## Background
Electronics assemblers still hand-solder connectors and pins that can't pass through a solder wave. A specialist maker of soldering equipment, selling through dealers, wants a benchtop cell for this work: two four-axis soldering robots with wire feed, on one base under one hood, minded by one operator. Dealers install and repair it on site and want few kinds of spare part.

## Goals
- Each station reaches 500 × 300 × 100 mm and turns its tool through 360°.
- Speeds: 600 mm/s level, 400 mm/s vertical, 300°/s turning.
- Each station carries 10 kg of work with its holder, and 2 kg on the turning tool.
- The tip returns to a joint within ±0.05 mm and presses with 2 to 10 N, even on a board that lies 5 mm high.
- It feeds 0.4 to 1.6 mm solder wire at 50 mm/s.
- The operator sees each joint enlarged.

## Constraints
- 150 cells a year, at a factory cost of no more than 8,000 dollars.
- Room on the bench, doors shut: 1,600 wide, 900 deep, 1,000 mm high. Mass up to 150 kg.
- Supply: 220 V, rated 700 W; air at 0.4 to 0.8 MPa through an 8 mm tube; a 100 mm fume hose.
- Reference work: panels of 97 × 296 × 1.6 mm, with ten boards in two rows, 3.05 mm tooling holes on the centre line 144 and 140 mm from the middle, and joints up to 130 mm from the middle towards the first hole and 124 mm towards the second. Components hang under the panel.
- Work is changed by hand every few minutes. Reaching in must halt all motion, at a distance that satisfies ISO 13855, and the job must resume without a new search for zero.
- A power cut must not drop a hot tip (380 °C) onto the work.
- Work holders must not build up static charge.

## Design

Positions: x from the cell's middle, y rearward from the hood's face, z up from the bench, in mm.

## What one joint asks of the machine

The heaviest level move is a loaded table: 10 kg plus about 2 kg of saddle and table, at 2 m/s². The hardest knock is an axis that drives the tip into a fixture until its motor stalls.

The reference panel fixes where the table travels. The tip works at y 281. With the table's centre running from y 155 to 455, the tip covers the panel from 174 in front of its middle to 126 behind it. The last joints lie 130 in front of the middle and 124 behind it. Turned round, the panel's end would be out of reach, so the pallet must seat one way only.

## Two robots in 1,600 mm

| Choice | Taken | Rejected |
|---|---|---|
| Front-to-back motion | Each table moves under a fixed beam | A moving beam ties both stations to one Y position |
| Side-to-side motion | Both carriages share two rails; their strokes overlap by 180 | Separate strokes need 2 × 500 + 240 = 1,240 between the outer tool positions. With the present 140 at each end the hood is 1,520 wide, and only 80 is left for controllers and pendants |
| Drive | Toothed belt, 60 mm a turn, open-loop stepper | A 10 mm screw must turn at 3,600 rpm for 600 mm/s, where a stepper has little torque; servos on six axes work against the cost aim |
| Guard at the front | Light curtains; by the check below, they must give way to locked doors | A door costs the operator two more movements at every pallet |

The two motion boards exchange X positions and keep the tool shafts 240 apart. If that fails, bumpers meet at 228, before the heads, which each reach 111 without their leads.

The beam is an H-shaped extrusion, 132 high, on columns 984 apart. Two units of about 8.1 kg, both taken at mid-span, bend its flanges and web by 159 × 984³ / (48 × 69,000 × 5.3 million) = 0.009 mm. An open section is weaker in twist, which must be measured at the tip.

## Force on every axis

On the 9.55 mm pitch radius, 1.2 N m holds 125 N, and 0.6 N m at speed gives 63 N. One size of motor serves X, Y and Z, with a brake added on Z, which suits dealers' stocks.

| Axis | Needs | Has |
|---|---|---|
| Y | 12 kg × 2 m/s² + 15 N drag = 39 N | 63 N |
| X | 8.1 kg × 2 m/s² + 15 N drag = 31 N | 63 N |
| Z | 3.1 kg × (9.8 + 2) m/s² = 37 N, plus drag | 63 N; the power-off brake holds 125 N against 30 N of weight |
| R | 2 kg at 60 mm, up to 300°/s in 0.1 s: 0.38 N m | 0.85 N m through a 3:1 belt |
| Wire | Drag of spool and tube, to be tested | 0.28 N m / 7 mm = 40 N at the wheel, less if the wire slips |

X, Y and Z run on size 12 miniature rails on milled seats. On X and Y, one rail lies against a shoulder and the other is set by running the slide along.

## A tip that stays put while the tool turns

The R shaft's axis passes through the tip, and iron and camera hang on an arc of radius 118 centred on it. As long as the iron rests on its lower stop, turning or tilting therefore doesn't move the tip off the joint. Bearing play would: 0.01 mm over bearings 50 apart becomes 0.06 mm at a tip 280 below. So R runs in a preloaded pair of angular contact bearings.

A rigid iron would press with whatever force the Z motor gives. This one floats 6 mm on a small ball slide against a spring of 2 to 6 N. With the iron's weight, the tip should press with 3.5 to 7.5 N.

The feeder's 14 mm knurled wheel turns at 410°/s for 50 mm/s. Its sprung roller opens 1.3 beyond a 0.8 wire, enough for 1.6. Three needle bores cover the range.

## Changing pallets without losing the place

Sloped corners and two tapered pins guide the pallet into place; the pins enter a hole and a slot at its front edge. Either curtain halts both robots, because the hood is one room. The motors keep their current, so the step count holds once the axes stand, unless one is pushed too hard. An emergency stop or an open side or rear door cuts drivers and heaters through two contactors in series, and the axes then search for zero again.

## Materials and processes at 150 a year

Casting and moulding tools would be spread over too few pieces. Extrusion dies are cheap enough for the long parts.

| Pieces | Material | Process, and what it asks |
|---|---|---|
| Base sides, nose, Y beds, columns, beam, Y covers, front beam covers | Aluminium 6063-T6 | Extruded and sawn; constant section, stock on rail seats |
| Saddles, carriages, Z plates, R housings, most head parts | Aluminium 6061-T6 | Milled; bearing bore in one setting |
| Deck panels, rear panel | Aluminium 5052-H32 | Laser-cut; flat |
| Fixture bases, pallets, lids, corner blocks | Phenolic laminate, to be specified antistatic | Routed or milled; rounded inner corners |
| R shafts | 42CrMo4 | Turned from ground bar, part hard-chromed |
| Hood, doors, Z covers | Steel DC01 | Laser-cut, bent or rolled, welded where needed, coated |
| Electrics tray | Galvanised steel DX51D | Laser-cut |

Rails, motors, belts, bearings, irons, temperature controllers, cameras, monitors, curtains and electrics are bought, except the two motion boards.

## Leads that move and leads that don't

Fixed leads for the beam's drives climb inside the hollow columns. Those for hood, heaters and cameras come up through the deck, and most run in ducts on the hood's walls. Each carriage has an energy chain above the beam. Only the iron's lead, the camera's lead and the solder tube hang free to the head, partly tied together. An earth lead, 360 long, rolls in a loop between the deck and each table. Two air tubes run from the rear regulator through valves to the tip cleaners.

## Building and opening it

1. Join the base and lay the deck.
2. Screw down the tip cleaners and Y modules, then columns and beam.
3. Add the Z units with their feeders, then R units and heads built on the bench.
4. Raise the electrics tray from below.
5. Lower the hood over four locating screw heads; add curtains, controllers and doors.

For service, four deck panels lift out through the front openings, each after two screws and with the fixture off, and the outer two once the table's earth lead is unscrewed. Their earth leads, and the air tubes of the outer two, are then undone. Four doors open the sides and rear.

## Check against the brief

- **Reach:** the strokes of 500 × 300 × 100 and 360° are met, but a robot crosses the middle only while the other stands aside, and the tip cleaner stands in the outer end of this space, 340 to 380 from the middle and up to z 222. The buyer must say whether that will do; no answer is in yet. The tip could go 32 below the board's face, so each job limits Z over the board to 0.5 below it. On a board that lies 5 high, the float then takes up 5.5 / cos 13° = 5.6 of its 6. Whether the head's free leads are long enough for every pose, and stay clear of the other robot, is to be tested.
- **Speeds, 10 kg and 2 kg:** met by the sums above if the motors keep half their holding torque at 600 rpm; that and Z drag are to be tested.
- **±0.05 mm:** to be tested. A full step is 0.3 mm, and 15 N of drag against 125 N shifts the table by 0.3 × 6.9° / 90° = 0.023 mm. There are no encoders to notice a lost step.
- **2 to 10 N, board 5 mm high:** the 6 mm of float takes up the height; force to be tested. The place is missed on such a board: the float follows the iron's 13° lean, so the tip lands 5 × tan 13° = 1.2 mm aside unless the joint is taught again. The ball slide must run parallel to the R shaft, whatever the iron's lean, and the tip's force be worked out again.
- **Wire 0.4 to 1.6 at 50 mm/s:** sizes and speed met; pull to be tested.
- **Enlarged view:** met, with a camera and monitor for each station: from the lens, 40 from the joint, only a view 136° wide would fill the 198 mm screen unenlarged. Focus at 40 is to be tested.
- **Room:** met at about 1,415 × 815 × 890 of the 1,600 × 900 × 1,000 allowed. An open side door swings past the bench's end.
- **Mass:** about 120 kg; to be weighed.
- **700 W:** not shown yet, though the heaters take turns, while soldering as well as while warming up. Both at once would draw 3.8 A × 220 V = 836 W; less one iron's 200 W, that is 636 W, to be measured, as it counts on 88% from the supplies and no loss in the temperature controllers. Each temperature controller heats only while its motion board lets it. Warming up takes longer, and whether both tips stay hot enough at work is to be tested.
- **Air and fume hose:** met: the regulator takes an 8 mm tube and 1 MPa, and the fume spigot is 99 across. The cleaners' jets are drawn for 0.6 MPa; whether 0.4 cleans a tip is to be tested.
- **Reference panel:** met, with 2 mm to spare at its rear joints. Components may hang 19.5 under it before they touch a bench where the pallet is set down; the buyer must give their height.
- **Halt:** missed for a hand that reaches in past the curtain's field, which leaves 117 open above the deck and 41 under the opening's top edge. A door must replace each curtain, close the whole opening from in front of the fixture, which comes out to y −20, and stay locked until both robots stand still, at two more movements a pallet. The side and rear doors need such locks too, as a table without current rolls on for 12 × 0.6 / 15 = 0.48 s.
- **Resume:** met by the sum for X, Y and Z, missed for R: at 2 m/s² the axes need 0.3 s to stop, and a lift of the tips by the whole 100 takes 0.45 s. The step pulses are cut after 1 s, which outlasts both; a cut after 0.15 s would lose the count from full speed. At rest, the count holds as long as nobody pushes a table with more than 125 N. A head, though, gives way to 1.2 N m / 0.111 m = 11 N at its outer end, so R needs an encoder that keeps its place.
- **ISO 13855:** missed. In the 1 s before the step pulses are cut, a hand at 1.6 m/s covers 1,600 mm, and even a cut after 0.15 s, too soon to brake in, would take 300 at 2 m/s. The iron's tip is 303 behind the curtain; the turning head comes up to 111 nearer, and the fixture right up to it. No wall parts the stations either. Only the locked doors cure this: with 900 − 815 = 85 to spare on the bench, and 52 from the curtains to the cell's front edge, the curtains can move just 137 forward, and the fixture alone asks for over 1,600.
- **Power cut:** the Z brakes hold the slide; how far it sinks before they close is to be tested.
- **Static:** to be tested, and the laminate, plain phenolic in the model, must become an antistatic grade. The fixture's screws then lead its charge into the table, whose threads must be cut after anodising. From there a flexible earth lead runs to the deck, as greased balls alone are no sure path. How long it lasts is to be tested too.
- **Cost:** not costed; parts and labour must be priced against the 8,000 dollars before release. Belts, open-loop steppers, shared rails and one motor size serve it.

The price of one open room is that both robots stand still while either pallet is changed.

The model that follows has no locked doors, upright slide, R encoders or antistatic laminate yet, and I won't release it without them.

design.py (build123d, millimetres) builds the pieces and their assembly, and ends with product, the parts list, where each made piece names the folder of its shop programs. Part 1 of 5:

FILE: design.py
"""Dual-station soldering robot cell: two four-axis Cartesian robots (X, Y, Z, R) with wire feeders, on one base, under one hood."""
import math
from contextlib import contextmanager

from build123d import *


# ---------------------------------------------------------------- standards
UP, DOWN, RIGHT, LEFT, BACK, FRONT = (0, 0, 1), (0, 0, -1), (1, 0, 0), (-1, 0, 0), (0, 1, 0), (0, -1, 0)
ORIGIN, BOTH, HAND, CUT = (0, 0, 0), (-1, 1), {-1: "Left", 1: "Right"}, Mode.SUBTRACT
PITCH = {3: 0.5, 4: 0.7, 5: 0.8, 6: 1, 8: 1.25}
CLEAR = {3: 3.4, 4: 4.5, 5: 5.5, 6: 6.6, 8: 9}
COUNTERBORE = {3: 6.5, 4: 8}
SHEET, LEAD_IN = 1.5, 0.5
BUSH_HOLE = 16
MAINS_D, PENDANT_D, POWER_D, SIGNAL_D, SENSOR_D, CORE_D, AIR_D, TUBE_D = 6, 5, 4, 3, 2.5, 1.6, 6, 4
CLINCH_HOLE, STANDOFF_HOLE = 5.4, 4.2
NEMA23, NEMA23_HOLES, NEMA23_PILOT, NEMA23_THREAD = 56.4, 47.14, 38.1, 8.5  # NEMA 23 face
NEMA17, NEMA17_HOLES, NEMA17_PILOT, NEMA17_THREAD = 42.3, 31, 22, 4.5  # NEMA 17 face
MOTOR_SOCKET = (NEMA23 / 2 + 5, 51.5)  # from the axis, and behind the face
SLACK, TAKE_UP = 5, 2  # a motor shifts in to let its belt over the flanges, and out to tension it
RAIL_W, RAIL_H, RAIL_PITCH, RAIL_SEAT = 12, 8, 25, 3.5  # MGN12 rail
BLOCK_W, BLOCK_L, BLOCK_H, BLOCK_HOLES, BLOCK_THREAD = 27, 45.4, 13, 20, 3.5  # MGN12H block
SCREW_SEAT = 3  # metal under the head of an M3 x 6 that goes into a guide block or a NEMA 17 motor
BELT_LEAD, PULLEY_D, BELT_T, BELT_Z = 60, 18.3, 1.2, (2, 11)  # HTD 3M, 20 teeth, 9 wide
CLAMP_L, CLAMP_ROOF, CLAMP_SCREWS = 30, BELT_Z[1] + 0.2, [(2, -10), (2, 10)]
CLAMP_X, CLAMP_CHANNEL, JAW_BACK, JAW_DIMPLE = (-3, 14), (5, PULLEY_D / 2 + BELT_T), 5.5, 1.2
JAW_SCREWS = [(s * 4.5, sum(BELT_Z) / 2) for s in BOTH]
STOP_PIN_D, PULLEY_SET_Z = 12, sum(BELT_Z) / 2
SENSOR_H, SENSOR_HOLE, SENSOR_L, SENSOR_SPOT, SENSOR_OFF = 8, 12, 25, 3, 4  # the last two: nose to sensing spot, and rail end to nose
TIGHT, SLIP = 0.02, 0.02  # a dowel's hole is reamed so much under size to press, or over size to slip
DOWEL_SLOT = (5, 4.04)


def grid(xs, ys):
    return [(x, y) for x in xs for y in ys]


def pair(half, middle=0):
    return middle - half, middle + half


def square(side, x=0, y=0):
    return grid(pair(side / 2, x), pair(side / 2, y))


def on_z(z, points):
    return [(x, y, z) for x, y in points]


def on_y(y, points):
    return [(x, y, z) for x, z in points]


def on_x(x, points):
    return [(x, y, z) for y, z in points]


def mirrored(points):
    return [(s * x, y) for s in BOTH for x, y in points]


# ---------------------------------------------------------------- base
HALF, DEPTH, TOP = 550, 660, 850
BASE_Z, DECK, DECK_T, BASE_FRONT = 18, 118, 6, -22
DECK_SEAM, SIDE_WALL, SIDE_FOOT, SIDE_FOOT_T, SIDE_GROOVES = 398, 4, 45, 7, (35, 106)
UNDER_DECK = DECK - DECK_T
MEMBER_W, MEMBER_H, MEMBER_HALF, MEMBER_Y = 40, 15, 543, (-2, 385, 640)
MEMBER_SCREWS = [(505, 12), (535, 12)]
NOSE_SCREWS = grid((-470, -330, -110, 110, 330, 470), [UNDER_DECK - MEMBER_H / 2])
NOSE_TOP, NOSE_FRONT, NOSE_KNEE, END_T = -46, -86, 82, 2
NOSE_OUTLINE = [(BASE_FRONT, DECK), (NOSE_TOP, DECK, 2), (NOSE_FRONT, NOSE_KNEE, 2), (NOSE_FRONT, 49, 1), (-72, 42, 1), (-72, BASE_Z, 1), (BASE_FRONT, BASE_Z)]
NOSE_PORTS = [(-35, 113), (-27, 85), (-27, 48), (-81, 78), (-81, 54), (-59, 23)]
NOSE_WALL = 3
NOSE_SLOPE = math.degrees(math.atan2(DECK - NOSE_KNEE, NOSE_TOP - NOSE_FRONT))
PANEL = Pos(0, (NOSE_TOP + NOSE_FRONT) / 2, (DECK + NOSE_KNEE) / 2) * Rot(NOSE_SLOPE, 0, 0)
BUTTON_X, START_X, STOP_X, BUTTON_D, STOP_D = (44, 88, 132, 176), 220, 500, 16, 22
ROCKER_Y, SOCKET_Y, SIDE_KIT_Z, ROCKER_CUT = (25, 62), 112, 68, (13, 28)
SOCKET_CUT, SOCKET_FLANGE, SOCKET_SCREWS = (27.5, 11.4), (39.2, 12.6), pair(33.3 / 2)  # D-sub, shell A
FEET = mirrored(grid([522], (20, 620)))
MODULE_X, MODULE_HALF, PROP_D, PROP_H = 220, 51, 20, UNDER_DECK - MEMBER_H - BASE_Z
PROPS = grid(pair(MODULE_X), MEMBER_Y[1:])
DECK_STRIP, DECK_Y, DECK_SCREW_X = pair(MODULE_HALF + 1, MODULE_X), (BASE_FRONT + 0.2, DEPTH - SHEET - 1), {"inner": 150, "outer": 300}
POST_PLATE, PANEL_GAP, PANEL_EARTHS = (46, 48), 0.4, {"inner": (70, 605), "outer": (380, 605)}
TRAY_HALF, TRAY_FRONT = 545, -66
TRAY_SCREWS, TRAY_NOSE_SCREWS = mirrored(grid([522], (80, 320, 560))), mirrored(grid((110, 330), [-59]))
REAR_T, REAR_SCREWS = 3, mirrored(grid((175, 520), [UNDER_DECK - MEMBER_H / 2]))
REAR_KIT_Z, FAN_X, FAN_HOLES, SERIAL_X, AIR_HOLE = 58, 310, 50, 115, (410, 36)
INLET_CUT, INLET_SCREWS = (47.5, 27.5), grid([0], pair(20))  # fused C14 inlet
POST_LEAD_HOLE, CENTRE_LEAD_HOLE, EARTH_POST = (500, 42), (22, 34), (509, 84)
EARTH_POST_H, EARTH_STUD_L, LUG_RING, LUG_REACH = 28, 14, 0.8, 15
HOOD_EARTHS, TRAY_EARTH, REAR_EARTH, BRACKET_EARTH_Z = [(84, 235), (165, 225)], (55, 625), (-45, 58), 317

# ---------------------------------------------------------------- electrics on the tray: case sizes and places of the right station
CASES = {"Power supply": (115, 215, 30), "Axis driver": (102, 75, 34), "Small driver": (69, 55, 21), "Air valve": (54, 22, 34),
         "Video supply": (99, 82, 30), "Safety controller": (100, 45, 58), "Contactor": (58, 45, 57), "Mains terminal": (50, 24, 18)}
STATION_UNITS = {"supply": ("Power supply", 335, 165), "Y": ("Axis driver", 85, 215), "Z": ("Axis driver", 85, 310), "X": ("Axis driver", 335, 326),
                 "Feed": ("Small driver", 335, 435), "R": ("Small driver", 335, 495), "valve": ("Air valve", 335, 580), "contactor": ("Contactor", 115, 560)}
SHARED_UNITS = {"safety": ("Safety controller", 0, 430), "video": ("Video supply", 0, 500), "mains": ("Mains terminal", 0, 570)}
EAR, EAR_T, TERMINAL_PITCH, TERMINAL_INSET, TERMINAL_DEEP = 10, 2, 8, 6, 4
BOARD_AT, BOARD_SIZE, BOARD_T, STANDOFF_H = (85, 110), (160, 100), 1.6, 8
BOARD_HOLES = grid(pair(75), pair(45)) + grid([0], pair(32))
BOARD_PLUGS = {"Y": (-56, 42), "Z": (-28, 42), "X": (0, 42), "R": (28, 42), "Feed": (56, 42), "power": (-58, -41), "buttons": (-30, -42), "home": (0, -42),
               "pendant": (28, -42), "serial": (54, -42), "outputs": (-62, 22), "safety": (62, 22), "link": (68, 2), "heater": (68, -20)}
OUTPUT_PITCH = 3  # Micro-Fit 3.0 plug

# ---------------------------------------------------------------- axes and pose; Y, X and Z pieces lie on their rail floor, y along the stroke
TIP_Y, TIP_Z = 281, 222
X_STROKE, Y_STROKE, Z_STROKE = 500, 300, 100
X_MID, Y_MID = 160, 305  # over its whole stroke the fixture stays behind the light curtain, and 10 from the rear doors
Z_DRAWN, Z_CLEAR, Z_SOLDER, Z_CLEAN = -10, 40, -7, -9  # the tip goes from 32 under the board's face to 68 over it
STATIONS = {1: dict(side=-1, x=-248, y=251, r=0), 2: dict(side=1, x=211, y=295, r=-25)}
Y_DRIVE = dict(stroke=Y_STROKE, motor=261, idler=-279, wall=5)
X_DRIVE = dict(stroke=X_STROKE, motor=305, idler=-295, wall=5)
Z_DRIVE = dict(stroke=Z_STROKE, motor=108, idler=-93, wall=8)
Y_RAIL, X_RAIL, Z_RAIL = dict(length=420, holes=17, every=2, aside=130), dict(length=915, holes=37, every=2, aside=110), dict(length=147, holes=6, every=1, aside=60)
RAIL_X, SHOULDER_H, RAIL_FREE = 28, 2.2, 0.5  # the first rail lies against a shoulder; the second is free, and is set by running the slide along

# Y module
MODULE_TOP, BED_WALL_TOP = 26, 11.5
MODULE_Y = (BASE_FRONT - Y_MID, 640 - Y_MID)
BED_PORTS, COVER_PORTS = grid(pair(39), [-1]), grid(pair(47.5), [23])
BED_SCREW_X, BED_SCREW_Y = pair(17.5), -10
BED_SCREWS = grid(BED_SCREW_X, [y + BED_SCREW_Y - Y_MID for y in MEMBER_Y])
Y_SENSOR, Y_SENSOR_HOLE = Pos(RAIL_X, -Y_RAIL["length"] / 2 - SENSOR_OFF) * Rot(0, 0, 180), (18, -246)
Y_TARGET = (RAIL_X, (Y_STROKE - Y_RAIL["length"]) / 2 - SENSOR_OFF - SENSOR_SPOT)  # a steel screw head, 1 over the sensor at the end of the stroke
Y_BLOCKS = grid(pair(RAIL_X), pair(36))
SADDLE_SIZE, SADDLE_T, RISER_X, RISER_W, RISER_H, RISER_SCREWS = (140, 110), 6, 62, 15, 12, pair(40)
TABLE_SIZE, TABLE_T, TABLE_SINK, TABLE_GRID = (170, 200), 10, 7, (-72, -24, 24, 72)
RISER_DOWEL_Y = 10
RISER_DOWELS = [(s * RISER_X, s * RISER_DOWEL_Y) for s in BOTH]
TABLE_Z, TABLE_LEAD_Y, TABLE_LEAD_RUN = DECK + Y_DRIVE["wall"] + BLOCK_H + SADDLE_T + RISER_H, 230, 310  # the last two: where the earth lead starts on the deck, and its two straight runs together

# fixture, from the table's top
FIXTURE_SIZE, FIXTURE_T, FIXTURE_INBOARD, POST_D, POST_H, POST_SINK = (234, 350), 10, 24, 8, 24, 3
CORNER, CORNER_H, CORNER_WALL, CORNER_POSTS = 39, 16, 4, [(-32, -7), (-7, -32)]
CORNERS = [Pos(sx * FIXTURE_SIZE[0] / 2, sy * FIXTURE_SIZE[1] / 2) * Rot(0, 0, 90 * k) for k, (sx, sy) in enumerate([(1, 1), (-1, 1), (-1, -1), (1, -1)])]
FIXTURE_POSTS = [tuple((c * Pos(*p)).position)[:2] for c in CORNERS for p in CORNER_POSTS]
FIXTURE_SCREWS = grid(pair(TABLE_GRID[-1] - FIXTURE_INBOARD), pair(TABLE_GRID[-1]))
NEST_PLAY, NEST_R, NEST_LEAD_IN, NEST_SLOPE = 1, 6, 2, 30  # the walls only guide the pallet onto its two pins
PALLET_SIZE, PALLET_T, LID_T = [size - 2 * (CORNER_WALL + NEST_PLAY) for size in FIXTURE_SIZE], 6, 3
NEST_PIN_D, NEST_PIN_HOLE, NEST_PIN_INSET = 6, 3.95, 15
NEST_PINS = grid(pair(FIXTURE_SIZE[0] / 2 - NEST_PIN_INSET), [NEST_PIN_INSET - FIXTURE_SIZE[1] / 2])
NEST_SLOT = (NEST_PIN_D + 2, NEST_PIN_D)
WORK_SIZE, WORK_T, WORK_ROWS, WORK_PITCH = (97, 296), 1.6, pair(24), 57
WORK_PROUD, WORK_PINS, PALLET_FEET = 0.1, grid([0], (-144, 140)), grid(pair(95), pair(125))
LID_Z, LID_WINDOW, LID_BAR = PALLET_T + WORK_PROUD, (40, 286), 5
LID_PINS, LID_MAGNETS = [(73, -105), (-73, 50)], grid([73], (-43, -22, 33, 57)) + grid([-73], (-61, 28))
LATCH_Y, LATCH_T, LATCH_PIVOT, LATCH_HUB, LATCH_OPEN, LATCH_SCREWS = pair(45), 6.5, (-1.2, -3.5), 2.5, 20, grid([-9.5], pair(7))

# gantry
COLUMN_X, COLUMN_Y, COLUMN_SIZE, COLUMN_SCREWS = 492, 453, (30, 110), pair(42)
BEAM_HALF, BEAM_Z, BEAM_H, BEAM_WALL, BEAM_FLOOR_Y = 507, 540, 132, 5, 427
BEAM_FRONT, BEAM_BACK, BEAM_END_T = 33, -81, 12  # from the rail floor, forward
BEAM_PORTS = grid(pair(58), (-9, -77.2))
BEAM_COVERS = {"lower": (-51, 17), "upper": (27, 60)}
BEAM_BACK_SCREWS = grid(pair(BEAM_HALF + BEAM_END_T / 2), pair(35))
X_RAIL_Y, X_LANE = 46, 12
X_LANES = {s: Pos(s * X_MID, -s * X_LANE) * Rot(0, 0, -90 * s) for s in BOTH}
X_SENSORS = {s: Pos(s * (X_RAIL["length"] / 2 + SENSOR_OFF), X_RAIL_Y) * Rot(0, 0, -90 * s) for s in BOTH}
X_SENSOR_HOLE, X_TARGET, BUMPER_Y = (498, 48), ((X_RAIL["length"] - X_STROKE) / 2 - X_MID + SENSOR_OFF + SENSOR_SPOT, X_RAIL_Y), 30
X_BLOCKS = grid(pair(23.5), pair(X_RAIL_Y))
CARRIAGE_SIZE, CARRIAGE_T = (98, 120), 8
SPACER_Y, SPACER_BOLTS, SPACER_L, SPACER_T = (-56, 22), pair(42), 25, 8
SPACER_FRONT_DOWELS, SPACER_BACK_DOWEL = pair(32), 23.5
BUMPER_POST_L, BUMPER_L = 50, 15  # the bumpers meet with the R shafts 228 apart; each head reaches 111
GLIDE_SCREWS = grid([0], (-35, 1))
CHAIN_X, CHAIN_Y, CHAIN_D, CHAIN_SCREWS, BEAM_LEAD_X = 210, 422, 18, pair(12), 150
BEAM_SOLE_HOLES, BEAM_ROOF_HOLES = grid(pair(COLUMN_X), [-36]), grid(pair(BEAM_LEAD_X), [-40])
COLUMN_H = BEAM_Z - BEAM_H / 2 - DECK
COLUMN_DOWELS, DOWEL_SEAT = grid([0], pair(50.5)), 6

# Z unit
Z_FLOOR_Y, Z_MID, Z_COVER_W, Z_COVER_T, Z_COVER_FRONT, Z_COVER_R = BEAM_FLOOR_Y - BLOCK_H - CARRIAGE_T - SPACER_L - Z_DRIVE["wall"], 615, 100, 1.2, 128, 12
Z_PLATE_HALF, Z_PLATE_Y, Z_COVER_Y = Z_COVER_W / 2 - Z_COVER_T, (-141, 143), (-143, 145)
Z_COVER_SCREWS = grid((-119, 130), [-Z_DRIVE["wall"] / 2])
Z_SPACER_Y = [BEAM_Z + y - Z_MID for y in SPACER_Y]
Z_BOLTS, Z_RAIL_PINS = grid(SPACER_BOLTS, Z_SPACER_Y), grid([-RAIL_X - (RAIL_W + 3) / 2], pair(67))
Z_TARGET, Z_LEAD_HOLE = (36, (Z_RAIL["length"] - Z_STROKE) / 2 + SENSOR_OFF + SENSOR_SPOT), (38, 118)
Z_SENSOR = Pos(Z_TARGET[0], Z_RAIL["length"] / 2 + SENSOR_OFF)
Z_BLOCKS, SLIDE_T = grid(pair(RAIL_X), [0]), 6
SLIDE_ABOVE_TIP = Z_MID + Z_DRAWN - TIP_Z

# R unit and head, from the iron's tip
SHAFT_D, JOURNAL_D, SHAFT_Z = 12, 10, (133, 361)
HOUSING_HALF, HOUSING_Y, HOUSING_Z = 30, (-19, Z_FLOOR_Y - BLOCK_H - SLIDE_T - TIP_Y), (304, 334)
SNOUT, SNOUT_Z, BEARING_NIP = (pair(22), (-18, 20)), 274, 0.05
BEARING_D, BEARING_W, BEARING_Z, BEARING_SHOULDER = 26, 8, (276, 326), 23  # bearing 7000
BEARING_SPACER_L = BEARING_Z[1] - BEARING_Z[0] - BEARING_W
HOUSING_SCREWS, HOUSING_DOWELS, R_PLATE_SCREWS, R_PLATE_T = grid(pair(26), (310, 328)), grid(pair(26), [319]), mirrored([(24, -13), (26, 56)]), 3
R_MOTOR_Y, R_TEETH, R_BELT_Z, R_SET_Z, R_NUT_Z = 48, (20, 60), 347, 342, 354.5  # GT2, 6 wide
R_SENSOR = Pos(13.3, 0) * Rot(0, 0, -90)  # its flag is the pulley's set screw, which passes at 0.8
R_HOME = 90  # the flag trips here, and nowhere else between the stops at 185 either way
R_STOP_R, R_STOP_T, R_STOP_SWING, R_STOP_PIN_Z = 17, 8, 38.5, 269
HEAD_CLAMP_HALF, HEAD_CLAMP_TOP, HEAD_CLAMP_SCREWS, SLIT = 12.5, 160, grid([-11], (140, 153)), 1.2
ARC_R, ARC_W, ARC_Y, ARC_ENDS, ARC_SLOTS = 118, 24, (14, 20), (-57, 21), [(-54, -8), (9, 18)]
ARC_SCREWS = grid(pair(7), [ARC_R])
IRON_TILT, CAMERA_TILT, NOZZLE_TILT = 13, -47, -28
IRON_D, IRON_L, NOZZLE_L, CAMERA_D, CAMERA_Z, CAMERA_GRIP = 14, 142, 72, 10, (38, 140), 76
IRON_BOLTS, CAMERA_BOLTS = (grid(pair(x), [math.sqrt(ARC_R ** 2 - x ** 2)]) for x in (5, 8.5))
FLOAT, FLOAT_PIN, LUG_X, LUG_Z, LUG_T, IRON_CLAMP_SCREW = 6, (15, 17), (11, 19), (71, 98), 5, (-12, 93)
FLOAT_FLOOR, FLOAT_BACK, FLOAT_RAIL_Z, FLOAT_BLOCK_Z, HOLDER_T, COLLAR_Z = 22, 28, (50, 105), 73, 3.5, (85, 101)
FLOAT_RAIL, FLOAT_RAIL_HOLES, FLOAT_RAIL_SEAT = (9, 6.5), grid([0], pair(20, sum(FLOAT_RAIL_Z) / 2)), FLOAT_FLOOR - 3  # MGN9 rail
FLOAT_BLOCK, FLOAT_BLOCK_HOLES, FLOAT_FACE = (20, 39.9), grid(pair(7.5), pair(8, FLOAT_BLOCK_Z)), FLOAT_FLOOR - 10  # MGN9H block
EAR_Z = (LUG_Z[0] - FLOAT - LUG_T, LUG_Z[0] + LUG_T)
FLOAT_SPRING_Z = (EAR_Z[1] + LUG_T, LUG_Z[1])
# The solder tube and one lead hang tied together from each feeder, as (x from the R shaft, y, z), and the points that have a tie
BUNDLES = {1: [(-81, 315, 484), (-52, 305, 462), (-32, 296, 425), (-36, 290, 395), (-65, 280, 376), (-102, 272, 371)],
           2: [(104, 315, 466), (120, 300, 425), (123, 289, 387), (105, 275, 376), (78, 262, 382)]}
TIES = {1: (0, 3, 5), 2: (0, 2, 4)}
RING_Z, RING_SCREW_X, ROD_X, ROD_D, ROD_Z, SWIVEL_Z, SWIVEL_L, LINK_L, LINK_T = (51, 57), 15, -14, 4, (27, 59), 34, 16, 14, 2

# wire feeder, from the motor's face, z forward
FEEDER_X, FEEDER_Y, FEEDER_POST_L, FEEDER_BASE = 84, -40, 42, 7
FEEDER_POSTS, FEEDER_BAR = grid([17], pair(33)), (31, 41)
WHEEL_D, ROLLER_D, WIRE_D, WIRE_Z = 14, 10, 0.8, 18
WIRE_X = -(WHEEL_D + WIRE_D) / 2
LEVER_X, LEVER_W, LEVER_PIVOT, LEVER_SPRING = WIRE_X - (WIRE_D + ROLLER_D) / 2, 8, 25, -24
PINCH_SPRING_L, PINCH_Z, PINCH_BOSS_X, THUMB_TAB_H = 13, 3, 7.5, 32
GUIDE_SPIGOT, GUIDE_THREAD, GUIDE_TUBE_D, GUIDE_TUBE_L = 11, 8, 2.5, 40  # each tube ends 4 from the nip
BRACKET_T, BRACKET_SCREWS, JUNCTION_AT, JUNCTION_SCREWS = 6, grid([42], (-105, 20)), (54, 88), pair(19)
BRACKET_CLIP, CLIP_EYE, LEAD_D, LEAD_HAND = (100, 20), (10, 3.5), {"iron": 4.5, "camera": 3}, {"iron": 1, "camera": -1}
SPOOL_R, SPOOL_W, SPOOL_BORE, SPOOL_RISE, SPINDLE_NECK, SPOOL_NUT_H = 22, 30, 19.5, 95, 45, 13.8
SPINDLE_END = SPINDLE_NECK + SPOOL_W + 0.4
SPOOL_AT = (FEEDER_X + WIRE_X + WIRE_D / 2 + SPOOL_R, FEEDER_Y + SPOOL_RISE)

# tip cleaner
CLEANER_AT, CLEANER_W, CLEANER_L, CLEANER_H, CLEANER_FOOT, HOSE_Z = (360, 262), 40, 100, 104, 20, 42  # 27 from the passing fixture: no shear point for a finger
CLEANER_SCREWS, CLEANER_AIR_Y = grid(pair(13), (-13, CLEANER_L + 13)), 45
SHELF_Z, DRAWER_HALF, DRAWER_H, DRAWER_SILL = 54, 15.5, 20, 2
HOSE_PATH = [(-13, HOSE_Z), (-45, 34), (-68, 60), (-62, 91), (-40, 100), (-22, 97)]

# ---------------------------------------------------------------- hood
HOOD_R, HOOD_FLANGE, HOOD_SCREWS = 45, 25, grid([535], (60, 630))
SKIN_GAP, FOOT_SCREWS = 0.5, grid(pair(12), [9.5])
HOOD_PEGS = grid([535], (230, 352))
FUME_Y, FUME_D, FUME_SCREWS = 400, 100, 110  # for a 100 hose
LAMP_Y, LAMP_PADS, LAMP_EAR_T = 170, pair(300), 2
MAINS_CLIP, MAINS_CLIP_EYE = (82, 155), 4.5
OPENING_X, OPENING_TOP, OPENING_R, RETURN_W = (45, 479), 576, 26, 16
MONITOR_AT, MONITOR_CUT, MONITOR_DEEP, VESA = (261.5, 699), (223, 156), 26, 75  # VESA 75
PAD_SIZE, PAD_T, PAD_HOLES, MONITOR_PADS = (18, 56), 5, pair(20), pair(132)
MONITOR_SCREWS = grid(MONITOR_PADS, PAD_HOLES)
DOOR_W, DOOR_H, DOOR_Z, DOOR_GAP, DOOR_DEEP, DOOR_LIP = 367, 544, 480, 1.5, 20, 15
DOOR_LIP_HOLES = grid(pair(173, DOOR_W / 2), pair(258))
SIDE_HINGE_Y, REAR_HINGE_X = 576, 389
HINGE_Y, HINGE_AXIS, HINGE_SEAT, HINGE_SCREWS = pair(160), 5, 2.5, grid([16], pair(11))
WINDOW_X, WINDOW_CUT, WINDOW_SIZE, WINDOW_T = 181, (156, 440), (240, 480), 4
WINDOW_STUDS = grid(pair(61, WINDOW_X), pair(230)) + grid(pair(108, WINDOW_X), [0])
PULL_X, PULL_CUT, PULL_STUDS = 325, (32, 72), pair(44)
CATCH_X, CATCH_Z = DOOR_W + 11, 200
CATCH_SCREWS = grid([CATCH_X], PAD_HOLES)
CURTAIN_X, CURTAIN_Z, CURTAIN_W, CURTAIN_Y, CURTAIN_CAP, CURTAIN_PLUG_L = (30, 494), (235, 535), 29, (-40, -4), 11, 36
CURTAIN_BRACKET_T, CURTAIN_WALL_SCREWS, CURTAIN_CAP_SCREWS, CURTAIN_PLUG_Y = 2, grid(pair(8.5), [17]), grid(pair(9.5), [-14]), -25
CURTAIN_FIXINGS = [(s * c + x, z) for s in BOTH for c in CURTAIN_X for x, h in CURTAIN_WALL_SCREWS for z in (CURTAIN_Z[0] - CURTAIN_CAP - h, CURTAIN_Z[1] + CURTAIN_CAP + h)]
LEAD_SLOT_X, LEAD_SLOT_Z = (27, 491), 145
STATION_SIZE, STATION_Y, STATION_Z, STATION_OFF = (108, 140, 280), 50, 103, {-1: 11, 1: 75}
STATION_BRACKET_Z, STATION_BRACKET_T = (262, 372), 3
STATION_WALL_SCREWS, STATION_SCREWS = grid((21, 80), (272, 362)), grid(pair(30), (282, 352))
HOOK_Y, HOOK_Z, HOOK_T, HOOK_SCREW_Z, HOOK_REACH, SPARE_HOLE = 78, 616, 2, 666, 30, (66, 753)
HEATER_HOLE = (212, 176)
DUCT, DUCT_Y, DUCT_Z = 25, (110, 598), (133, 760)
DUCT_X = HALF - SHEET - DUCT / 2
REGULATOR_X, REGULATOR_Z, REGULATOR_PORT = 470, 165, (32, 24, -13)
REGULATOR_SCREWS = grid(pair(28), [0])


# ================================================================ features
def outline(points):
    """A face through (x, y) or (x, y, corner radius)."""
    corners = []
    for before, here, after in zip(points[-1:] + points[:-1], points, points[1:] + points[:1]):
        p, r = Vector(*here[:2]), here[2] if len(here) > 2 else 0
        u, v = (Vector(*before[:2]) - p).normalized(), (Vector(*after[:2]) - p).normalized()
        half = math.radians(u.get_angle(v)) / 2
        corners.append([p + u * (r / math.tan(half)), p + (u + v).normalized() * (r / math.sin(half) - r), p + v * (r / math.tan(half))] if r else [p])
    edges = []
    for here, after in zip(corners, corners[1:] + corners[:1]):
        if len(here) == 3:
            edges.append(Edge.make_three_point_arc(*here))
        if (after[0] - here[-1]).length > 1e-6:
            edges.append(Edge.make_line(here[-1], after[0]))
    return Face(Wire(edges))


def rectangle(us, vs, r=0):
    return [(us[0], vs[0], r), (us[1], vs[0], r), (us[1], vs[1], r), (us[0], vs[1], r)]


def centred(size, r=0, at=(0, 0)):
    return rectangle(pair(size[0] / 2, at[0]), pair(size[1] / 2, at[1]), r)


def symmetric(half):
    """An outline from its right half."""
    return half + [(-p[0], *p[1:]) for p in reversed(half)]


def prism(axis, span, *outlines, mode=Mode.ADD):
    """Extrudes outlines along an axis: (y, z) along X, (x, z) along Y, (x, y) along Z."""
    low, high = sorted(span)
    plane = {"X": Plane.YZ.offset(low), "Y": Plane.XZ.offset(-high), "Z": Plane.XY.offset(low)}[axis]
    extrude([plane * outline(o) for o in outlines], amount=high - low, dir=plane.z_dir, mode=mode)


def block(xs, ys, zs, r=0, mode=Mode.ADD):
    prism("Z", zs, rectangle(xs, ys, r), mode=mode)


def folded(line, t, r=None):
    """The section of a bent sheet: one face runs along the line, the metal lies to its left, r is the inner radius."""
    r, spots = r or t, [Vector(*p) for p in line]
    ways = [(b - a).normalized() for a, b in zip(spots, spots[1:])]
    near, far = [], []
    for p, u, v in zip(spots, ways[:1] + ways, ways + ways[-1:]):
        turn = u.cross(v).Z
        radii = (0, 0) if abs(turn) < 1e-6 else (r + t, r) if turn > 0 else (r, r + t)
        q = p + Vector(UP).cross(u + v) * (t / (1 + u.dot(v)))
        near.append((p.X, p.Y, radii[0]))
        far.append((q.X, q.Y, radii[1]))
    return near + far[::-1]


def facing(point, way):
    return Plane(point, z_dir=way).location


def rod(points, way, d, length, mode=Mode.ADD):
    with Locations(*[facing(p, way) for p in points]):
        Cylinder(d / 2, length, align=(Align.CENTER, Align.CENTER, Align.MIN), mode=mode)


def drill(points, way, d, depth):
    rod(points, way, d, depth, CUT)


def tap_blind(points, way, m, depth):
    """A blind thread, with the core hole three pitches deeper."""
    drill(points, way, m, depth)
    drill(points, way, m - PITCH[m], depth + 3 * PITCH[m])


def counterbore(points, way, m, sink, depth):
    drill(points, way, CLEAR[m], depth)
    drill(points, way, COUNTERBORE[m], sink)


def countersink(points, depth):
    """Downward, for an ISO 10642 M5 screw."""
    with Locations(*points):
        CounterSinkHole(CLEAR[5] / 2, 5.6, depth, 90)


def bore(point, way, d, depth):
    """A reamed H7 bore with a lead-in at its mouth."""
    drill([point], way, d, depth)
    with Locations(facing(point, way)):
        Cone(d / 2 + LEAD_IN, d / 2, LEAD_IN, align=(Align.CENTER, Align.CENTER, Align.MIN), mode=CUT)


def dowel_seats(points, d, depth):
    """Downward, for two dowels: a reamed hole for the first, and for the second a slot that points at it."""
    first, second = map(Vector, points)
    drill([first], DOWN, d, depth)
    extrude(Plane(second, x_dir=second - first, z_dir=UP) * outline(centred(DOWEL_SLOT, DOWEL_SLOT[1] / 2)), amount=depth, dir=DOWN, mode=CUT)


def turned(profile, mode=Mode.ADD):
    """Revolves (radius, z) or (radius, z, corner radius) about Z."""
    revolve(Plane.XZ * outline(profile), Axis.Z, mode=mode)


def ring(bore, outside, zs, edge=0):
    a, b, (low, high) = bore / 2, outside / 2, zs
    turned([(a, low), (b - edge, low), (b, low + edge), (b, high - edge), (b - edge, high), (a, high)] if edge else rectangle((a, b), zs))


def spot(place, *point):
    """Where a point of a placed frame lies."""
    return tuple((place * Pos(*point)).position)


def rail_holes(rail, used=True):
    count = rail["holes"]
    return [(k - (count - 1) / 2) * RAIL_PITCH for k in range(count) if not used or k % rail["every"] == 0]


def block_screws(blocks):
    return [p for x, y in blocks for p in square(BLOCK_HOLES, x, y)]


def stop_spots(drive):
    return grid([0], pair((drive["stroke"] + CLAMP_L + STOP_PIN_D) / 2))


def motor_slots(place, pilot, holes, m, wall):
    """The slots in which a motor shifts along y to tension its belt, cut down from the place."""
    slots = [rectangle(pair(d / 2, x), (y - d / 2 - SLACK, y + d / 2 + TAKE_UP), d / 2) for d, (x, y) in [(pilot + 0.2, (0, 0))] + [(CLEAR[m], p) for p in square(holes)]]
    extrude([place * outline(s) for s in slots], amount=wall, dir=DOWN, mode=CUT)


def drive_seats(drive, sensor, lane=Location()):
    """What a rail floor needs for one belt drive: motor slots, and threads for idler, stop pins and home sensor."""
    motor_slots(lane * Pos(0, drive["motor"]), NEMA23_PILOT, NEMA23_HOLES, 4, drive["wall"])
    drill([spot(lane, *p) for p in stop_spots(drive)], DOWN, 5, drive["wall"])
    drill([spot(lane, 0, drive["idler"])], DOWN, 4, drive["wall"])
    drill([spot(sensor, 0, SENSOR_HOLE)], DOWN, 3, drive["wall"])


def ears(name):
    x, y, _ = CASES[name]
    return grid(pair((x + EAR) / 2), [0]) if x > y else grid([0], pair((y + EAR) / 2))


def tray_units():
    return [(name, s * x, y) for s in BOTH for name, x, y in STATION_UNITS.values()] + list(SHARED_UNITS.values())


def unit_screws():
    return [(x + u, y + v) for name, x, y in tray_units() for u, v in ears(name)]


def regulator_screws():
    return [(REGULATOR_X + x, REGULATOR_Z + z) for x, z in REGULATOR_SCREWS]


def cover_ports(which):
    low, high = BEAM_COVERS[which]
    return grid((low + 3.5, high - 3.5), [BEAM_FRONT - 3.5])


# ================================================================ made pieces: base
def side_profile(side):
    """The extruded side of the base, which is also the outer strip of the deck."""
    inner, foot = HALF - SIDE_WALL, BASE_Z + SIDE_FOOT_T
    grooves = [p for z in SIDE_GROOVES for p in ((HALF, z - 3), (HALF - 1, z - 2), (HALF - 1, z + 2), (HALF, z + 3))]
    with BuildPart() as part:
        prism("Y", (BASE_FRONT, DEPTH), [(HALF, BASE_Z), *grooves, (HALF, DECK), (DECK_SEAM, DECK), (DECK_SEAM, UNDER_DECK), (inner, UNDER_DECK, 2),
                                         (inner, foot, 2), (HALF - SIDE_FOOT, foot), (HALF - SIDE_FOOT, BASE_Z)])
        countersink([(x, row + y, DECK) for row in MEMBER_Y for x, y in MEMBER_SCREWS], DECK_T)
        drill(on_z(DECK, HOOD_SCREWS + HOOD_PEGS + [EARTH_POST]), DOWN, 5, DECK_T)
        drill([(COLUMN_X, COLUMN_Y + y, DECK) for y in COLUMN_SCREWS], DOWN, CLEAR[6], DECK_T)
        drill([(COLUMN_X, COLUMN_Y + y, DECK) for x, y in COLUMN_DOWELS], DOWN, 4.1, DECK_T)
        drill([(COLUMN_X, COLUMN_Y, DECK)], DOWN, 22, DECK_T)
        drill(on_z(DECK, [POST_LEAD_HOLE]), DOWN, BUSH_HOLE, DECK_T)
        drill(on_z(BASE_Z, [p for p in FEET if p[0] > 0]), UP, 8, SIDE_FOOT_T)
        drill(on_z(BASE_Z, [p for p in TRAY_SCREWS if p[0] > 0]), UP, 4, SIDE_FOOT_T)
        prism("X", (inner, HALF), centred(SOCKET_CUT, 2.5, (SOCKET_Y, SIDE_KIT_Z)), mode=CUT)
        drill([(HALF, SOCKET_Y + y, SIDE_KIT_Z) for y in SOCKET_SCREWS], LEFT, 3, SIDE_WALL)
        if side < 0:
            prism("X", (inner, HALF), *[centred(ROCKER_CUT, 2.5, (y, SIDE_KIT_Z)) for y in ROCKER_Y], mode=CUT)
            mirror(about=Plane.YZ, mode=Mode.REPLACE)
    return part.part


def make_left_side_profile():
    return side_profile(-1)


def make_right_side_profile():
    return side_profile(1)


def cross_member():
    """The flat bar under the deck, with the threads that all three share"""
    block(pair(MEMBER_HALF), pair(MEMBER_W / 2), (UNDER_DECK - MEMBER_H, UNDER_DECK))
    drill(on_z(UNDER_DECK, mirrored(MEMBER_SCREWS)), DOWN, 5, MEMBER_H)
    drill(on_z(UNDER_DECK, mirrored([(MODULE_X + x, BED_SCREW_Y) for x in BED_SCREW_X])), DOWN, 4, MEMBER_H)


def make_front_member():
    with BuildPart() as part:
        cross_member()
        drill(on_y(MEMBER_W / 2, NOSE_SCREWS), FRONT, CLEAR[5], MEMBER_W)
        drill([(x, y - MEMBER_Y[0], UNDER_DECK) for x, y in FOOT_SCREWS], DOWN, 5, MEMBER_H)
    return part.part


def propped_member():
    """It stands on a prop under each Y module, and takes the screws of the deck panels"""
    cross_member()
    drill(on_z(UNDER_DECK, mirrored(grid(DECK_SCREW_X.values(), [BED_SCREW_Y]))), DOWN, 5, MEMBER_H)
    countersink(on_z(UNDER_DECK, grid(pair(MODULE_X), [0])), MEMBER_H)


def make_middle_member():
    with BuildPart() as part:
        propped_member()
    return part.part


def make_rear_member():
    with BuildPart() as part:
        propped_member()
        tap_blind(on_y(MEMBER_W / 2, REAR_SCREWS), FRONT, 4, 12)
        drill([(x, y - MEMBER_Y[2], UNDER_DECK) for x, y in mirrored(HOOD_SCREWS[1:])], DOWN, CLEAR[5], MEMBER_H)
    return part.part


def make_prop():
    """Carries a cross member down to a foot, and holds up the tray"""
    with BuildPart() as part:
        ring(0, PROP_D, (0, PROP_H), 0.5)
        tap_blind([ORIGIN], UP, 8, 12)
        tap_blind([(0, 0, PROP_H)], DOWN, 5, 12)
    return part.part


def make_nose_profile():
    """The sloped button panel: a C that is open to the rear, with a bead of metal at each end screw."""
    room = [(BASE_FRONT, 52), (-31, 52, 1), (-31, 44, 1), (-25, 42, 1), (-25, 21, 1), (-54, 21, 1), (-55, 27, 1), (-63, 27, 1), (-64, 21, 1), (-69, 21, 1), (-69, 44, 1),
            (-77, 48, 1), (-77, 58, 1), (-83, 59, 1), (-83, 73, 1), (-77, 74, 1), (-77, 86.06, 1), (-44.84, 115, 1), (-40, 115, 1), (-39, 109, 1), (-29, 109, 1),
            (-29, 91, 1), (-31, 89, 1), (-31, 81, 1), (BASE_FRONT, 81)]
    inward = -Plane(PANEL).z_dir
    with BuildPart() as part:
        prism("X", pair(HALF - END_T), NOSE_OUTLINE + room)
        for s in BOTH:
            tap_blind(on_x(s * (HALF - END_T), NOSE_PORTS), (-s, 0, 0), 3, 8)
            drill([spot(PANEL, s * x, 0) for x in (*BUTTON_X, START_X)], inward, BUTTON_D + 0.2, NOSE_WALL + 0.1)
            drill([spot(PANEL, s * STOP_X, 0)], inward, STOP_D + 0.3, NOSE_WALL + 0.1)
        drill(on_y(BASE_FRONT, NOSE_SCREWS), FRONT, 5, 7)
        drill(on_z(BASE_Z, TRAY_NOSE_SCREWS), UP, 4, 9)
    return part.part


def make_nose_end_plate():
    with BuildPart() as part:
        prism("X", pair(END_T / 2), NOSE_OUTLINE)
        drill(on_x(END_T / 2, NOSE_PORTS), LEFT, CLEAR[3], END_T)
    return part.part


def make_deck_strip():
    """The part of the deck that a Y module is screwed down on"""
    with BuildPart() as part:
        block([x - MODULE_X for x in DECK_STRIP], [y - Y_MID for y in DECK_Y], (UNDER_DECK, DECK))
        prism("Z", (UNDER_DECK, DECK), centred((62, 78), 4, (0, Y_DRIVE["motor"] - SLACK)), mode=CUT)
        drill(on_z(DECK, BED_SCREWS), DOWN, CLEAR[4], DECK_T)
        drill(on_z(DECK, [Y_SENSOR_HOLE, *stop_spots(Y_DRIVE)]), DOWN, 8, DECK_T)
    return part.part


def make_post_plate():
    """The fixed piece of deck under the centre post, with the holes for the curtains' leads"""
    with BuildPart() as part:
        block(pair(POST_PLATE[0]), (DECK_Y[0], POST_PLATE[1]), (UNDER_DECK, DECK))
        drill(on_z(DECK, mirrored([CENTRE_LEAD_HOLE])), DOWN, BUSH_HOLE, DECK_T)
        drill(on_z(DECK, FOOT_SCREWS), DOWN, CLEAR[5], DECK_T)
    return part.part


def deck_panel(side, which):
    """The hood doesn't stand on it: with the fixture off and two screws out, and the table's earth lead unscrewed from an outer one, it lifts out through the front opening and lays the electrics open."""
    (cx, cy), inner = CLEANER_AT, which == "inner"
    with BuildPart() as part:
        block((PANEL_GAP / 2, DECK_STRIP[0] - PANEL_GAP) if inner else (DECK_STRIP[1] + PANEL_GAP, DECK_SEAM - PANEL_GAP), DECK_Y, (UNDER_DECK, DECK))
        countersink([(DECK_SCREW_X[which], y + BED_SCREW_Y, DECK) for y in MEMBER_Y[1:]], DECK_T)
        drill(on_z(DECK, [PANEL_EARTHS[which]]), DOWN, 4, DECK_T)
        if inner:
            block((0, POST_PLATE[0] + PANEL_GAP), (BASE_FRONT, POST_PLATE[1] + PANEL_GAP), (UNDER_DECK, DECK), mode=CUT)
        else:
            drill([(cx, cy + CLEANER_AIR_Y, DECK)], DOWN, BUSH_HOLE, DECK_T)
            drill([(cx + x, cy + y, DECK) for x, y in CLEANER_SCREWS], DOWN, 4, DECK_T)
            drill([(MODULE_X + TABLE_GRID[-1], TABLE_LEAD_Y, DECK)], DOWN, 4, DECK_T)
        if side < 0:
            mirror(about=Plane.YZ, mode=Mode.REPLACE)
    return part.part


def make_left_inner_panel():
    return deck_panel(-1, "inner")


def make_left_outer_panel():
    return deck_panel(-1, "outer")


def make_right_inner_panel():
    return deck_panel(1, "inner")


def make_right_outer_panel():
    return deck_panel(1, "outer")


def make_electrics_tray():
    """The floor of the base, with air slots at the front"""
    with BuildPart() as part:
        block(pair(TRAY_HALF), (TRAY_FRONT, DEPTH - 0.5), (-SHEET, 0), 3)
        drill(on_z(0, FEET + PROPS), DOWN, CLEAR[8], SHEET)
        drill(on_z(0, TRAY_SCREWS + TRAY_NOSE_SCREWS), DOWN, CLEAR[4], SHEET)
        drill(on_z(0, unit_screws()), DOWN, CLINCH_HOLE, SHEET)
        drill(on_z(0, [TRAY_EARTH]), DOWN, 4, SHEET)
        drill([(s * BOARD_AT[0] + x, BOARD_AT[1] + y, 0) for s in BOTH for x, y in BOARD_HOLES], DOWN, STANDOFF_HOLE, SHEET)
        prism("Z", (-SHEET, 0), *[centred((6, 50), 3, at) for at in mirrored(grid(range(250, 430, 20), [10]))], mode=CUT)
    return part.part

def make_rear_panel():
    """Carries the mains inlet, two fans behind slots and the serial ports"""
    through = (0, REAR_T)
    with BuildPart() as part:
        prism("Y", through, rectangle(pair(HALF), (BASE_Z, DECK), 2))
        drill(on_y(0, REAR_SCREWS), BACK, CLEAR[4], REAR_T)
        prism("Y", through, centred(INLET_CUT, 2, (0, REAR_KIT_Z)), *[centred(SOCKET_CUT, 2.5, (x, REAR_KIT_Z)) for x in pair(SERIAL_X)], mode=CUT)
        drill([(x, 0, REAR_KIT_Z + z) for x, z in INLET_SCREWS + mirrored([(SERIAL_X + u, 0) for u in SOCKET_SCREWS])], BACK, 3, REAR_T)
        drill(on_y(0, [AIR_HOLE]), BACK, BUSH_HOLE, REAR_T)
        drill(on_y(0, [REAR_EARTH]), BACK, 4, REAR_T)
        for x in pair(FAN_X):
            drill(on_y(0, square(FAN_HOLES, x, REAR_KIT_Z)), BACK, CLEAR[4], REAR_T)
            prism("Y", through, *[centred((6, 54 - abs(u)), 3, (x + u, REAR_KIT_Z)) for u in range(-18, 19, 9)], mode=CUT)
    return part.part


def make_earth_post():
    with BuildPart() as part:
        turned([(0, -EARTH_STUD_L), (2, -EARTH_STUD_L), (2.5, 0.5 - EARTH_STUD_L), (2.5, -2), (1.9, -2), (1.9, 0), (13, 0), (13, 2.5), (12.5, 3), (5, 3),
                (5, EARTH_POST_H - 0.3), (4.7, EARTH_POST_H), (0, EARTH_POST_H)])
        tap_blind([(0, 0, EARTH_POST_H)], DOWN, 5, 9)
    return part.part


# ================================================================ made pieces: Y module and fixture
def make_y_bed():
    """Both rail seats and the shoulder beside the right one are milled in one setting."""
    wall, edge = Y_DRIVE["wall"], RAIL_X + RAIL_W / 2
    with BuildPart() as part:
        prism("Y", MODULE_Y, symmetric([(MODULE_HALF, -wall), (MODULE_HALF, 3), (MODULE_HALF - 0.8, 4), (MODULE_HALF, 5), (MODULE_HALF, BED_WALL_TOP, 0.5),
                                        (47.5, BED_WALL_TOP, 0.5), (47.5, SHOULDER_H, 1), (edge + RAIL_FREE, SHOULDER_H), (edge + RAIL_FREE, 0)]))
        block((edge, edge + RAIL_FREE), MODULE_Y, (0, SHOULDER_H))
        drive_seats(Y_DRIVE, Y_SENSOR)
        drill(on_z(0, grid(pair(RAIL_X), rail_holes(Y_RAIL))), DOWN, 3, wall)
        drill(on_z(0, BED_SCREWS), DOWN, CLEAR[4], wall)
        drill(on_z(0, [Y_SENSOR_HOLE]), DOWN, 7, wall)
        for y, way in zip(MODULE_Y, (BACK, FRONT)):
            tap_blind(on_y(y, BED_PORTS), way, 3, 8)
    return part.part


def make_y_cover():
    with BuildPart() as part:
        prism("Y", MODULE_Y, symmetric([(43, MODULE_TOP - 2.5, 1), (44, MODULE_TOP - 6, 0.5), (MODULE_HALF, MODULE_TOP - 6, 0.5), (MODULE_HALF, MODULE_TOP, 1.5)]))
        for y, way in zip(MODULE_Y, (BACK, FRONT)):
            tap_blind(on_y(y, COVER_PORTS), way, 3, 8)
    return part.part


def make_y_end_plate():
    with BuildPart() as part:
        prism("Y", pair(END_T / 2), rectangle(pair(MODULE_HALF + 0.5), (-Y_DRIVE["wall"] + 0.2, MODULE_TOP + 0.5), 1.5))
        drill(on_y(END_T / 2, BED_PORTS + COVER_PORTS), FRONT, CLEAR[3], END_T)
    return part.part


def make_belt_clamp():
    """Two cone-point screws drive a toothed jaw into the belt, and squeeze it against the channel's outer wall"""
    with BuildPart() as part:
        block(CLAMP_X, pair(CLAMP_L / 2), (1.5, BLOCK_H))
        block(CLAMP_CHANNEL, pair(CLAMP_L), (0, CLAMP_ROOF), mode=CUT)
        drill(on_z(BLOCK_H, CLAMP_SCREWS), DOWN, 3, BLOCK_H)
        drill(on_x(CLAMP_X[0], JAW_SCREWS), RIGHT, 3, CLAMP_CHANNEL[0] - CLAMP_X[0])
    return part.part


def make_y_saddle():
    """With an ear for the home sensor's target"""
    (first, *others), (x, y), edge = centred(SADDLE_SIZE, 3), Y_TARGET, -SADDLE_SIZE[1] / 2
    with BuildPart() as part:
        prism("Z", (0, SADDLE_T), [first, (x - 7, edge, 5), (x - 7, y - 7, 4), (x + 7, y - 7, 4), (x + 7, edge, 5), *others])
        counterbore(on_z(SADDLE_T, block_screws(Y_BLOCKS) + CLAMP_SCREWS), DOWN, 3, SADDLE_T - SCREW_SEAT, SADDLE_T)
        drill(on_z(0, grid(pair(RISER_X), RISER_SCREWS) + [Y_TARGET]), UP, 4, SADDLE_T)
        drill(on_z(0, RISER_DOWELS), UP, 4 + SLIP, SADDLE_T)
    return part.part


def make_table_riser():
    with BuildPart() as part:
        block(pair(RISER_W / 2), pair(SADDLE_SIZE[1] / 2), (0, RISER_H))
        drill(on_z(0, grid([0], RISER_SCREWS)), UP, CLEAR[4], RISER_H)
        drill([(0, RISER_DOWEL_Y, 0)], UP, 4 - TIGHT, RISER_H)
    return part.part


def make_table_plate():
    with BuildPart() as part:
        prism("Z", (0, TABLE_T), centred(TABLE_SIZE, 4))
        drill(on_z(0, grid(TABLE_GRID, TABLE_GRID)), UP, 4, TABLE_T)
        drill(on_z(0, RISER_DOWELS), UP, 4 + SLIP, TABLE_T)
        counterbore(on_z(TABLE_T, grid(pair(RISER_X), RISER_SCREWS)), DOWN, 4, TABLE_SINK, TABLE_T)
    return part.part


def make_fixture_base():
    """With a notch in each edge for the fingers that lift the pallet."""
    x, y = (size / 2 for size in FIXTURE_SIZE)
    quarter = [(24, y - 22, 6), (24, y, 3), (x, y, 8), (x, 70, 3), (x - 22, 70, 6)]
    with BuildPart() as part:
        prism("Z", (0, FIXTURE_T), symmetric(quarter + [(u, -v, r) for u, v, r in reversed(quarter)]))
        drill(on_z(0, FIXTURE_SCREWS), UP, CLEAR[4], FIXTURE_T)
        counterbore(on_z(0, FIXTURE_POSTS), UP, 4, POST_SINK, FIXTURE_T)
    return part.part


def make_fixture_post():
    with BuildPart() as part:
        ring(CLEAR[4], POST_D, (0, POST_H), 0.3)
    return part.part


def make_corner_block(lead_in=NEST_LEAD_IN):
    """Its walls slope in to catch the pallet; the two front blocks carry the locating pins."""
    nest, drop = rectangle(*[(-2 * CORNER, -CORNER_WALL)] * 2, NEST_R), lead_in / math.tan(math.radians(NEST_SLOPE))
    with BuildPart() as part:
        prism("Z", (0, CORNER_H), [(0, 0, 8), (-CORNER, 0, 2), (-CORNER, -CORNER, 14), (0, -CORNER, 2)])
        prism("Z", (CORNER_H - PALLET_T, CORNER_H), nest, mode=CUT)
        if lead_in:
            extrude(Pos(0, 0, CORNER_H - drop) * outline(nest), amount=drop, taper=-NEST_SLOPE, mode=CUT)
        drill(on_z(0, CORNER_POSTS), UP, 4, CORNER_H)
        drill([(-NEST_PIN_INSET, -NEST_PIN_INSET, 0)], UP, NEST_PIN_HOLE, CORNER_H)
    return part.part


def make_pallet():
    """A hole and a slot at its front edge take the fixture's pins, so it seats one way only. The board lies on two unevenly placed pins, solder side up."""
    with BuildPart() as part:
        prism("Z", (0, PALLET_T), centred(PALLET_SIZE, 8))
        prism("Z", (LID_Z - WORK_T, PALLET_T), centred([size + 1 for size in WORK_SIZE], 5), mode=CUT)
        prism("Z", (0, PALLET_T), centred(NEST_SLOT, NEST_PIN_D / 2, NEST_PINS[1]), *[centred((37, 280), 6, (x, 0)) for x in WORK_ROWS], mode=CUT)
        drill(on_z(0, NEST_PINS[:1]), UP, NEST_PIN_D, PALLET_T)
        drill(on_z(0, WORK_PINS), UP, 3 - TIGHT, PALLET_T)
        drill(on_z(0, LID_PINS), UP, 4 - TIGHT, PALLET_T)
        drill(on_z(PALLET_T, LID_MAGNETS), DOWN, 4.1, LID_T)
        drill(on_z(0, PALLET_FEET), UP, 4, PALLET_T)
        drill(on_z(0, mirrored([(PALLET_SIZE[0] / 2 + u, y + v) for y in LATCH_Y for u, v in LATCH_SCREWS])), UP, 3, PALLET_T)
    return part.part


def make_pallet_lid():
    """Six pairs of magnets draw it onto the board; bars cross its right window between the boards."""
    with BuildPart() as part:
        prism("Z", (0, LID_T), centred(PALLET_SIZE, 8))
        prism("Z", (0, LID_T), centred(LID_WINDOW, 4, (WORK_ROWS[0], 0)), *[centred((LID_WINDOW[0], WORK_PITCH - LID_BAR), 4, (WORK_ROWS[1], k * WORK_PITCH)) for k in range(-2, 3)], mode=CUT)
        drill(on_z(0, LID_PINS), UP, 4.2, LID_T)
        drill(on_z(0, LID_MAGNETS + WORK_PINS), UP, 4.1, LID_T)
        drill(on_z(0, NEST_PINS), UP, NEST_PIN_D + 1, LID_T)
    return part.part


# ================================================================ made pieces: gantry
def make_column():
    """A hollow extrusion; the leads climb through its middle chamber."""
    height, (x, y) = COLUMN_H, (size / 2 for size in COLUMN_SIZE)
    flank = [p for v in pair(45) for p in ((x, v - 1), (x - 0.8, v), (x, v + 1))]
    with BuildPart() as part:
        prism("Z", (0, height), symmetric([(x, -y, 2), *flank, (x, y, 2)]))
        prism("Z", (0, height), symmetric([(5.5, -36.5, 3), (5.5, 4 - y, 1), (x - 3.5, 4 - y, 1), (x - 3.5, y - 4, 1), (5.5, y - 4, 1), (5.5, 36.5, 3)]), mode=CUT)
        for z, way in ((0, UP), (height, DOWN)):
            tap_blind(on_z(z, grid([0], COLUMN_SCREWS)), way, 6, 17)
            drill(on_z(z, COLUMN_DOWELS), way, 4 - TIGHT, DOWEL_SEAT + 1)
    return part.part


def make_x_beam():
    """An H section: rails and belts lie in front of the web, motors and leads behind it. The rails have milled seats, and the lower one rests on a shoulder."""
    outer, wall = BEAM_H / 2, X_DRIVE["wall"]
    inner = outer - BEAM_WALL
    bolts = grid(pair(COLUMN_X), [BEAM_FLOOR_Y - COLUMN_Y - y for y in COLUMN_SCREWS])
    with BuildPart() as part:
        prism("X", pair(BEAM_HALF), symmetric([(inner, 0, 1), (inner, BEAM_FRONT), (outer, BEAM_FRONT, 1), (outer, BEAM_BACK, 1), (54, BEAM_BACK), (54, -73.5, 1), (inner, -73.5),
                                               (inner, -14, 1), (54, -13, 1), (54, -wall, 1)]))
        block(pair(BEAM_HALF), (-inner, -X_RAIL_Y - RAIL_W / 2), (0, SHOULDER_H))
        drill(on_z(0, grid(rail_holes(X_RAIL), pair(X_RAIL_Y))), DOWN, 3, wall)
        drill(on_z(0, mirrored([X_SENSOR_HOLE])), DOWN, 7, wall)
        drill(on_y(-outer, bolts), BACK, CLEAR[6], BEAM_WALL)
        drill(on_y(-outer, grid(pair(COLUMN_X), [BEAM_FLOOR_Y - COLUMN_Y - y for x, y in COLUMN_DOWELS])), BACK, 4.1, BEAM_WALL)
        drill(on_y(outer, bolts), FRONT, 11, BEAM_WALL)  # for the key
        drill(on_y(-outer, BEAM_SOLE_HOLES), BACK, 22, BEAM_WALL)
        drill(on_y(outer, BEAM_ROOF_HOLES), FRONT, 22, BEAM_WALL)
        drill(on_y(outer, mirrored([(CHAIN_X + x, BEAM_FLOOR_Y - CHAIN_Y) for x in CHAIN_SCREWS])), FRONT, 4, BEAM_WALL)
        for s in BOTH:
            drive_seats(X_DRIVE, X_SENSORS[s], X_LANES[s])
            tap_blind(on_x(s * BEAM_HALF, BEAM_PORTS), (-s, 0, 0), 4, 10)
    return part.part


def make_beam_end_plate():
    face = BEAM_END_T / 2
    with BuildPart() as part:
        prism("X", pair(face), rectangle(pair(BEAM_H / 2), (BEAM_BACK, BEAM_FRONT + 1), 2))
        drill(on_x(face, BEAM_PORTS), LEFT, CLEAR[4], BEAM_END_T)
        drill(on_x(face, cover_ports("lower") + cover_ports("upper")), LEFT, CLEAR[3], BEAM_END_T)
        tap_blind([(0, y, BEAM_BACK) for x, y in BEAM_BACK_SCREWS if x > 0], UP, 4, 8)
    return part.part


def beam_cover(which):
    (low, high), front = BEAM_COVERS[which], BEAM_FRONT
    prism("X", pair(BEAM_HALF), [(low, front, 1), (low, front - 7, 0.5), (low + 7, front - 7, 0.5), (low + 8, front - 2.5, 1), (high - 8, front - 2.5, 1),
                                 (high - 7, front - 7, 0.5), (high, front - 7, 0.5), (high, front, 1)])
    for s in BOTH:
        tap_blind(on_x(s * BEAM_HALF, cover_ports(which)), (-s, 0, 0), 3, 10)


def make_lower_beam_cover():
    with BuildPart() as part:
        beam_cover("lower")
        drill(on_z(BEAM_FRONT, GLIDE_SCREWS), DOWN, CLEAR[4], 2.5)
    return part.part


def make_upper_beam_cover():
    with BuildPart() as part:
        beam_cover("upper")
    return part.part


def make_glide_pad():
    """Behind the cover's two middle screws: a cover that is pushed in rubs on this"""
    with BuildPart() as part:
        block(pair(10), (-42, 8), (-8, 0))
        drill(on_z(0, GLIDE_SCREWS), DOWN, 4, 8)
    return part.part
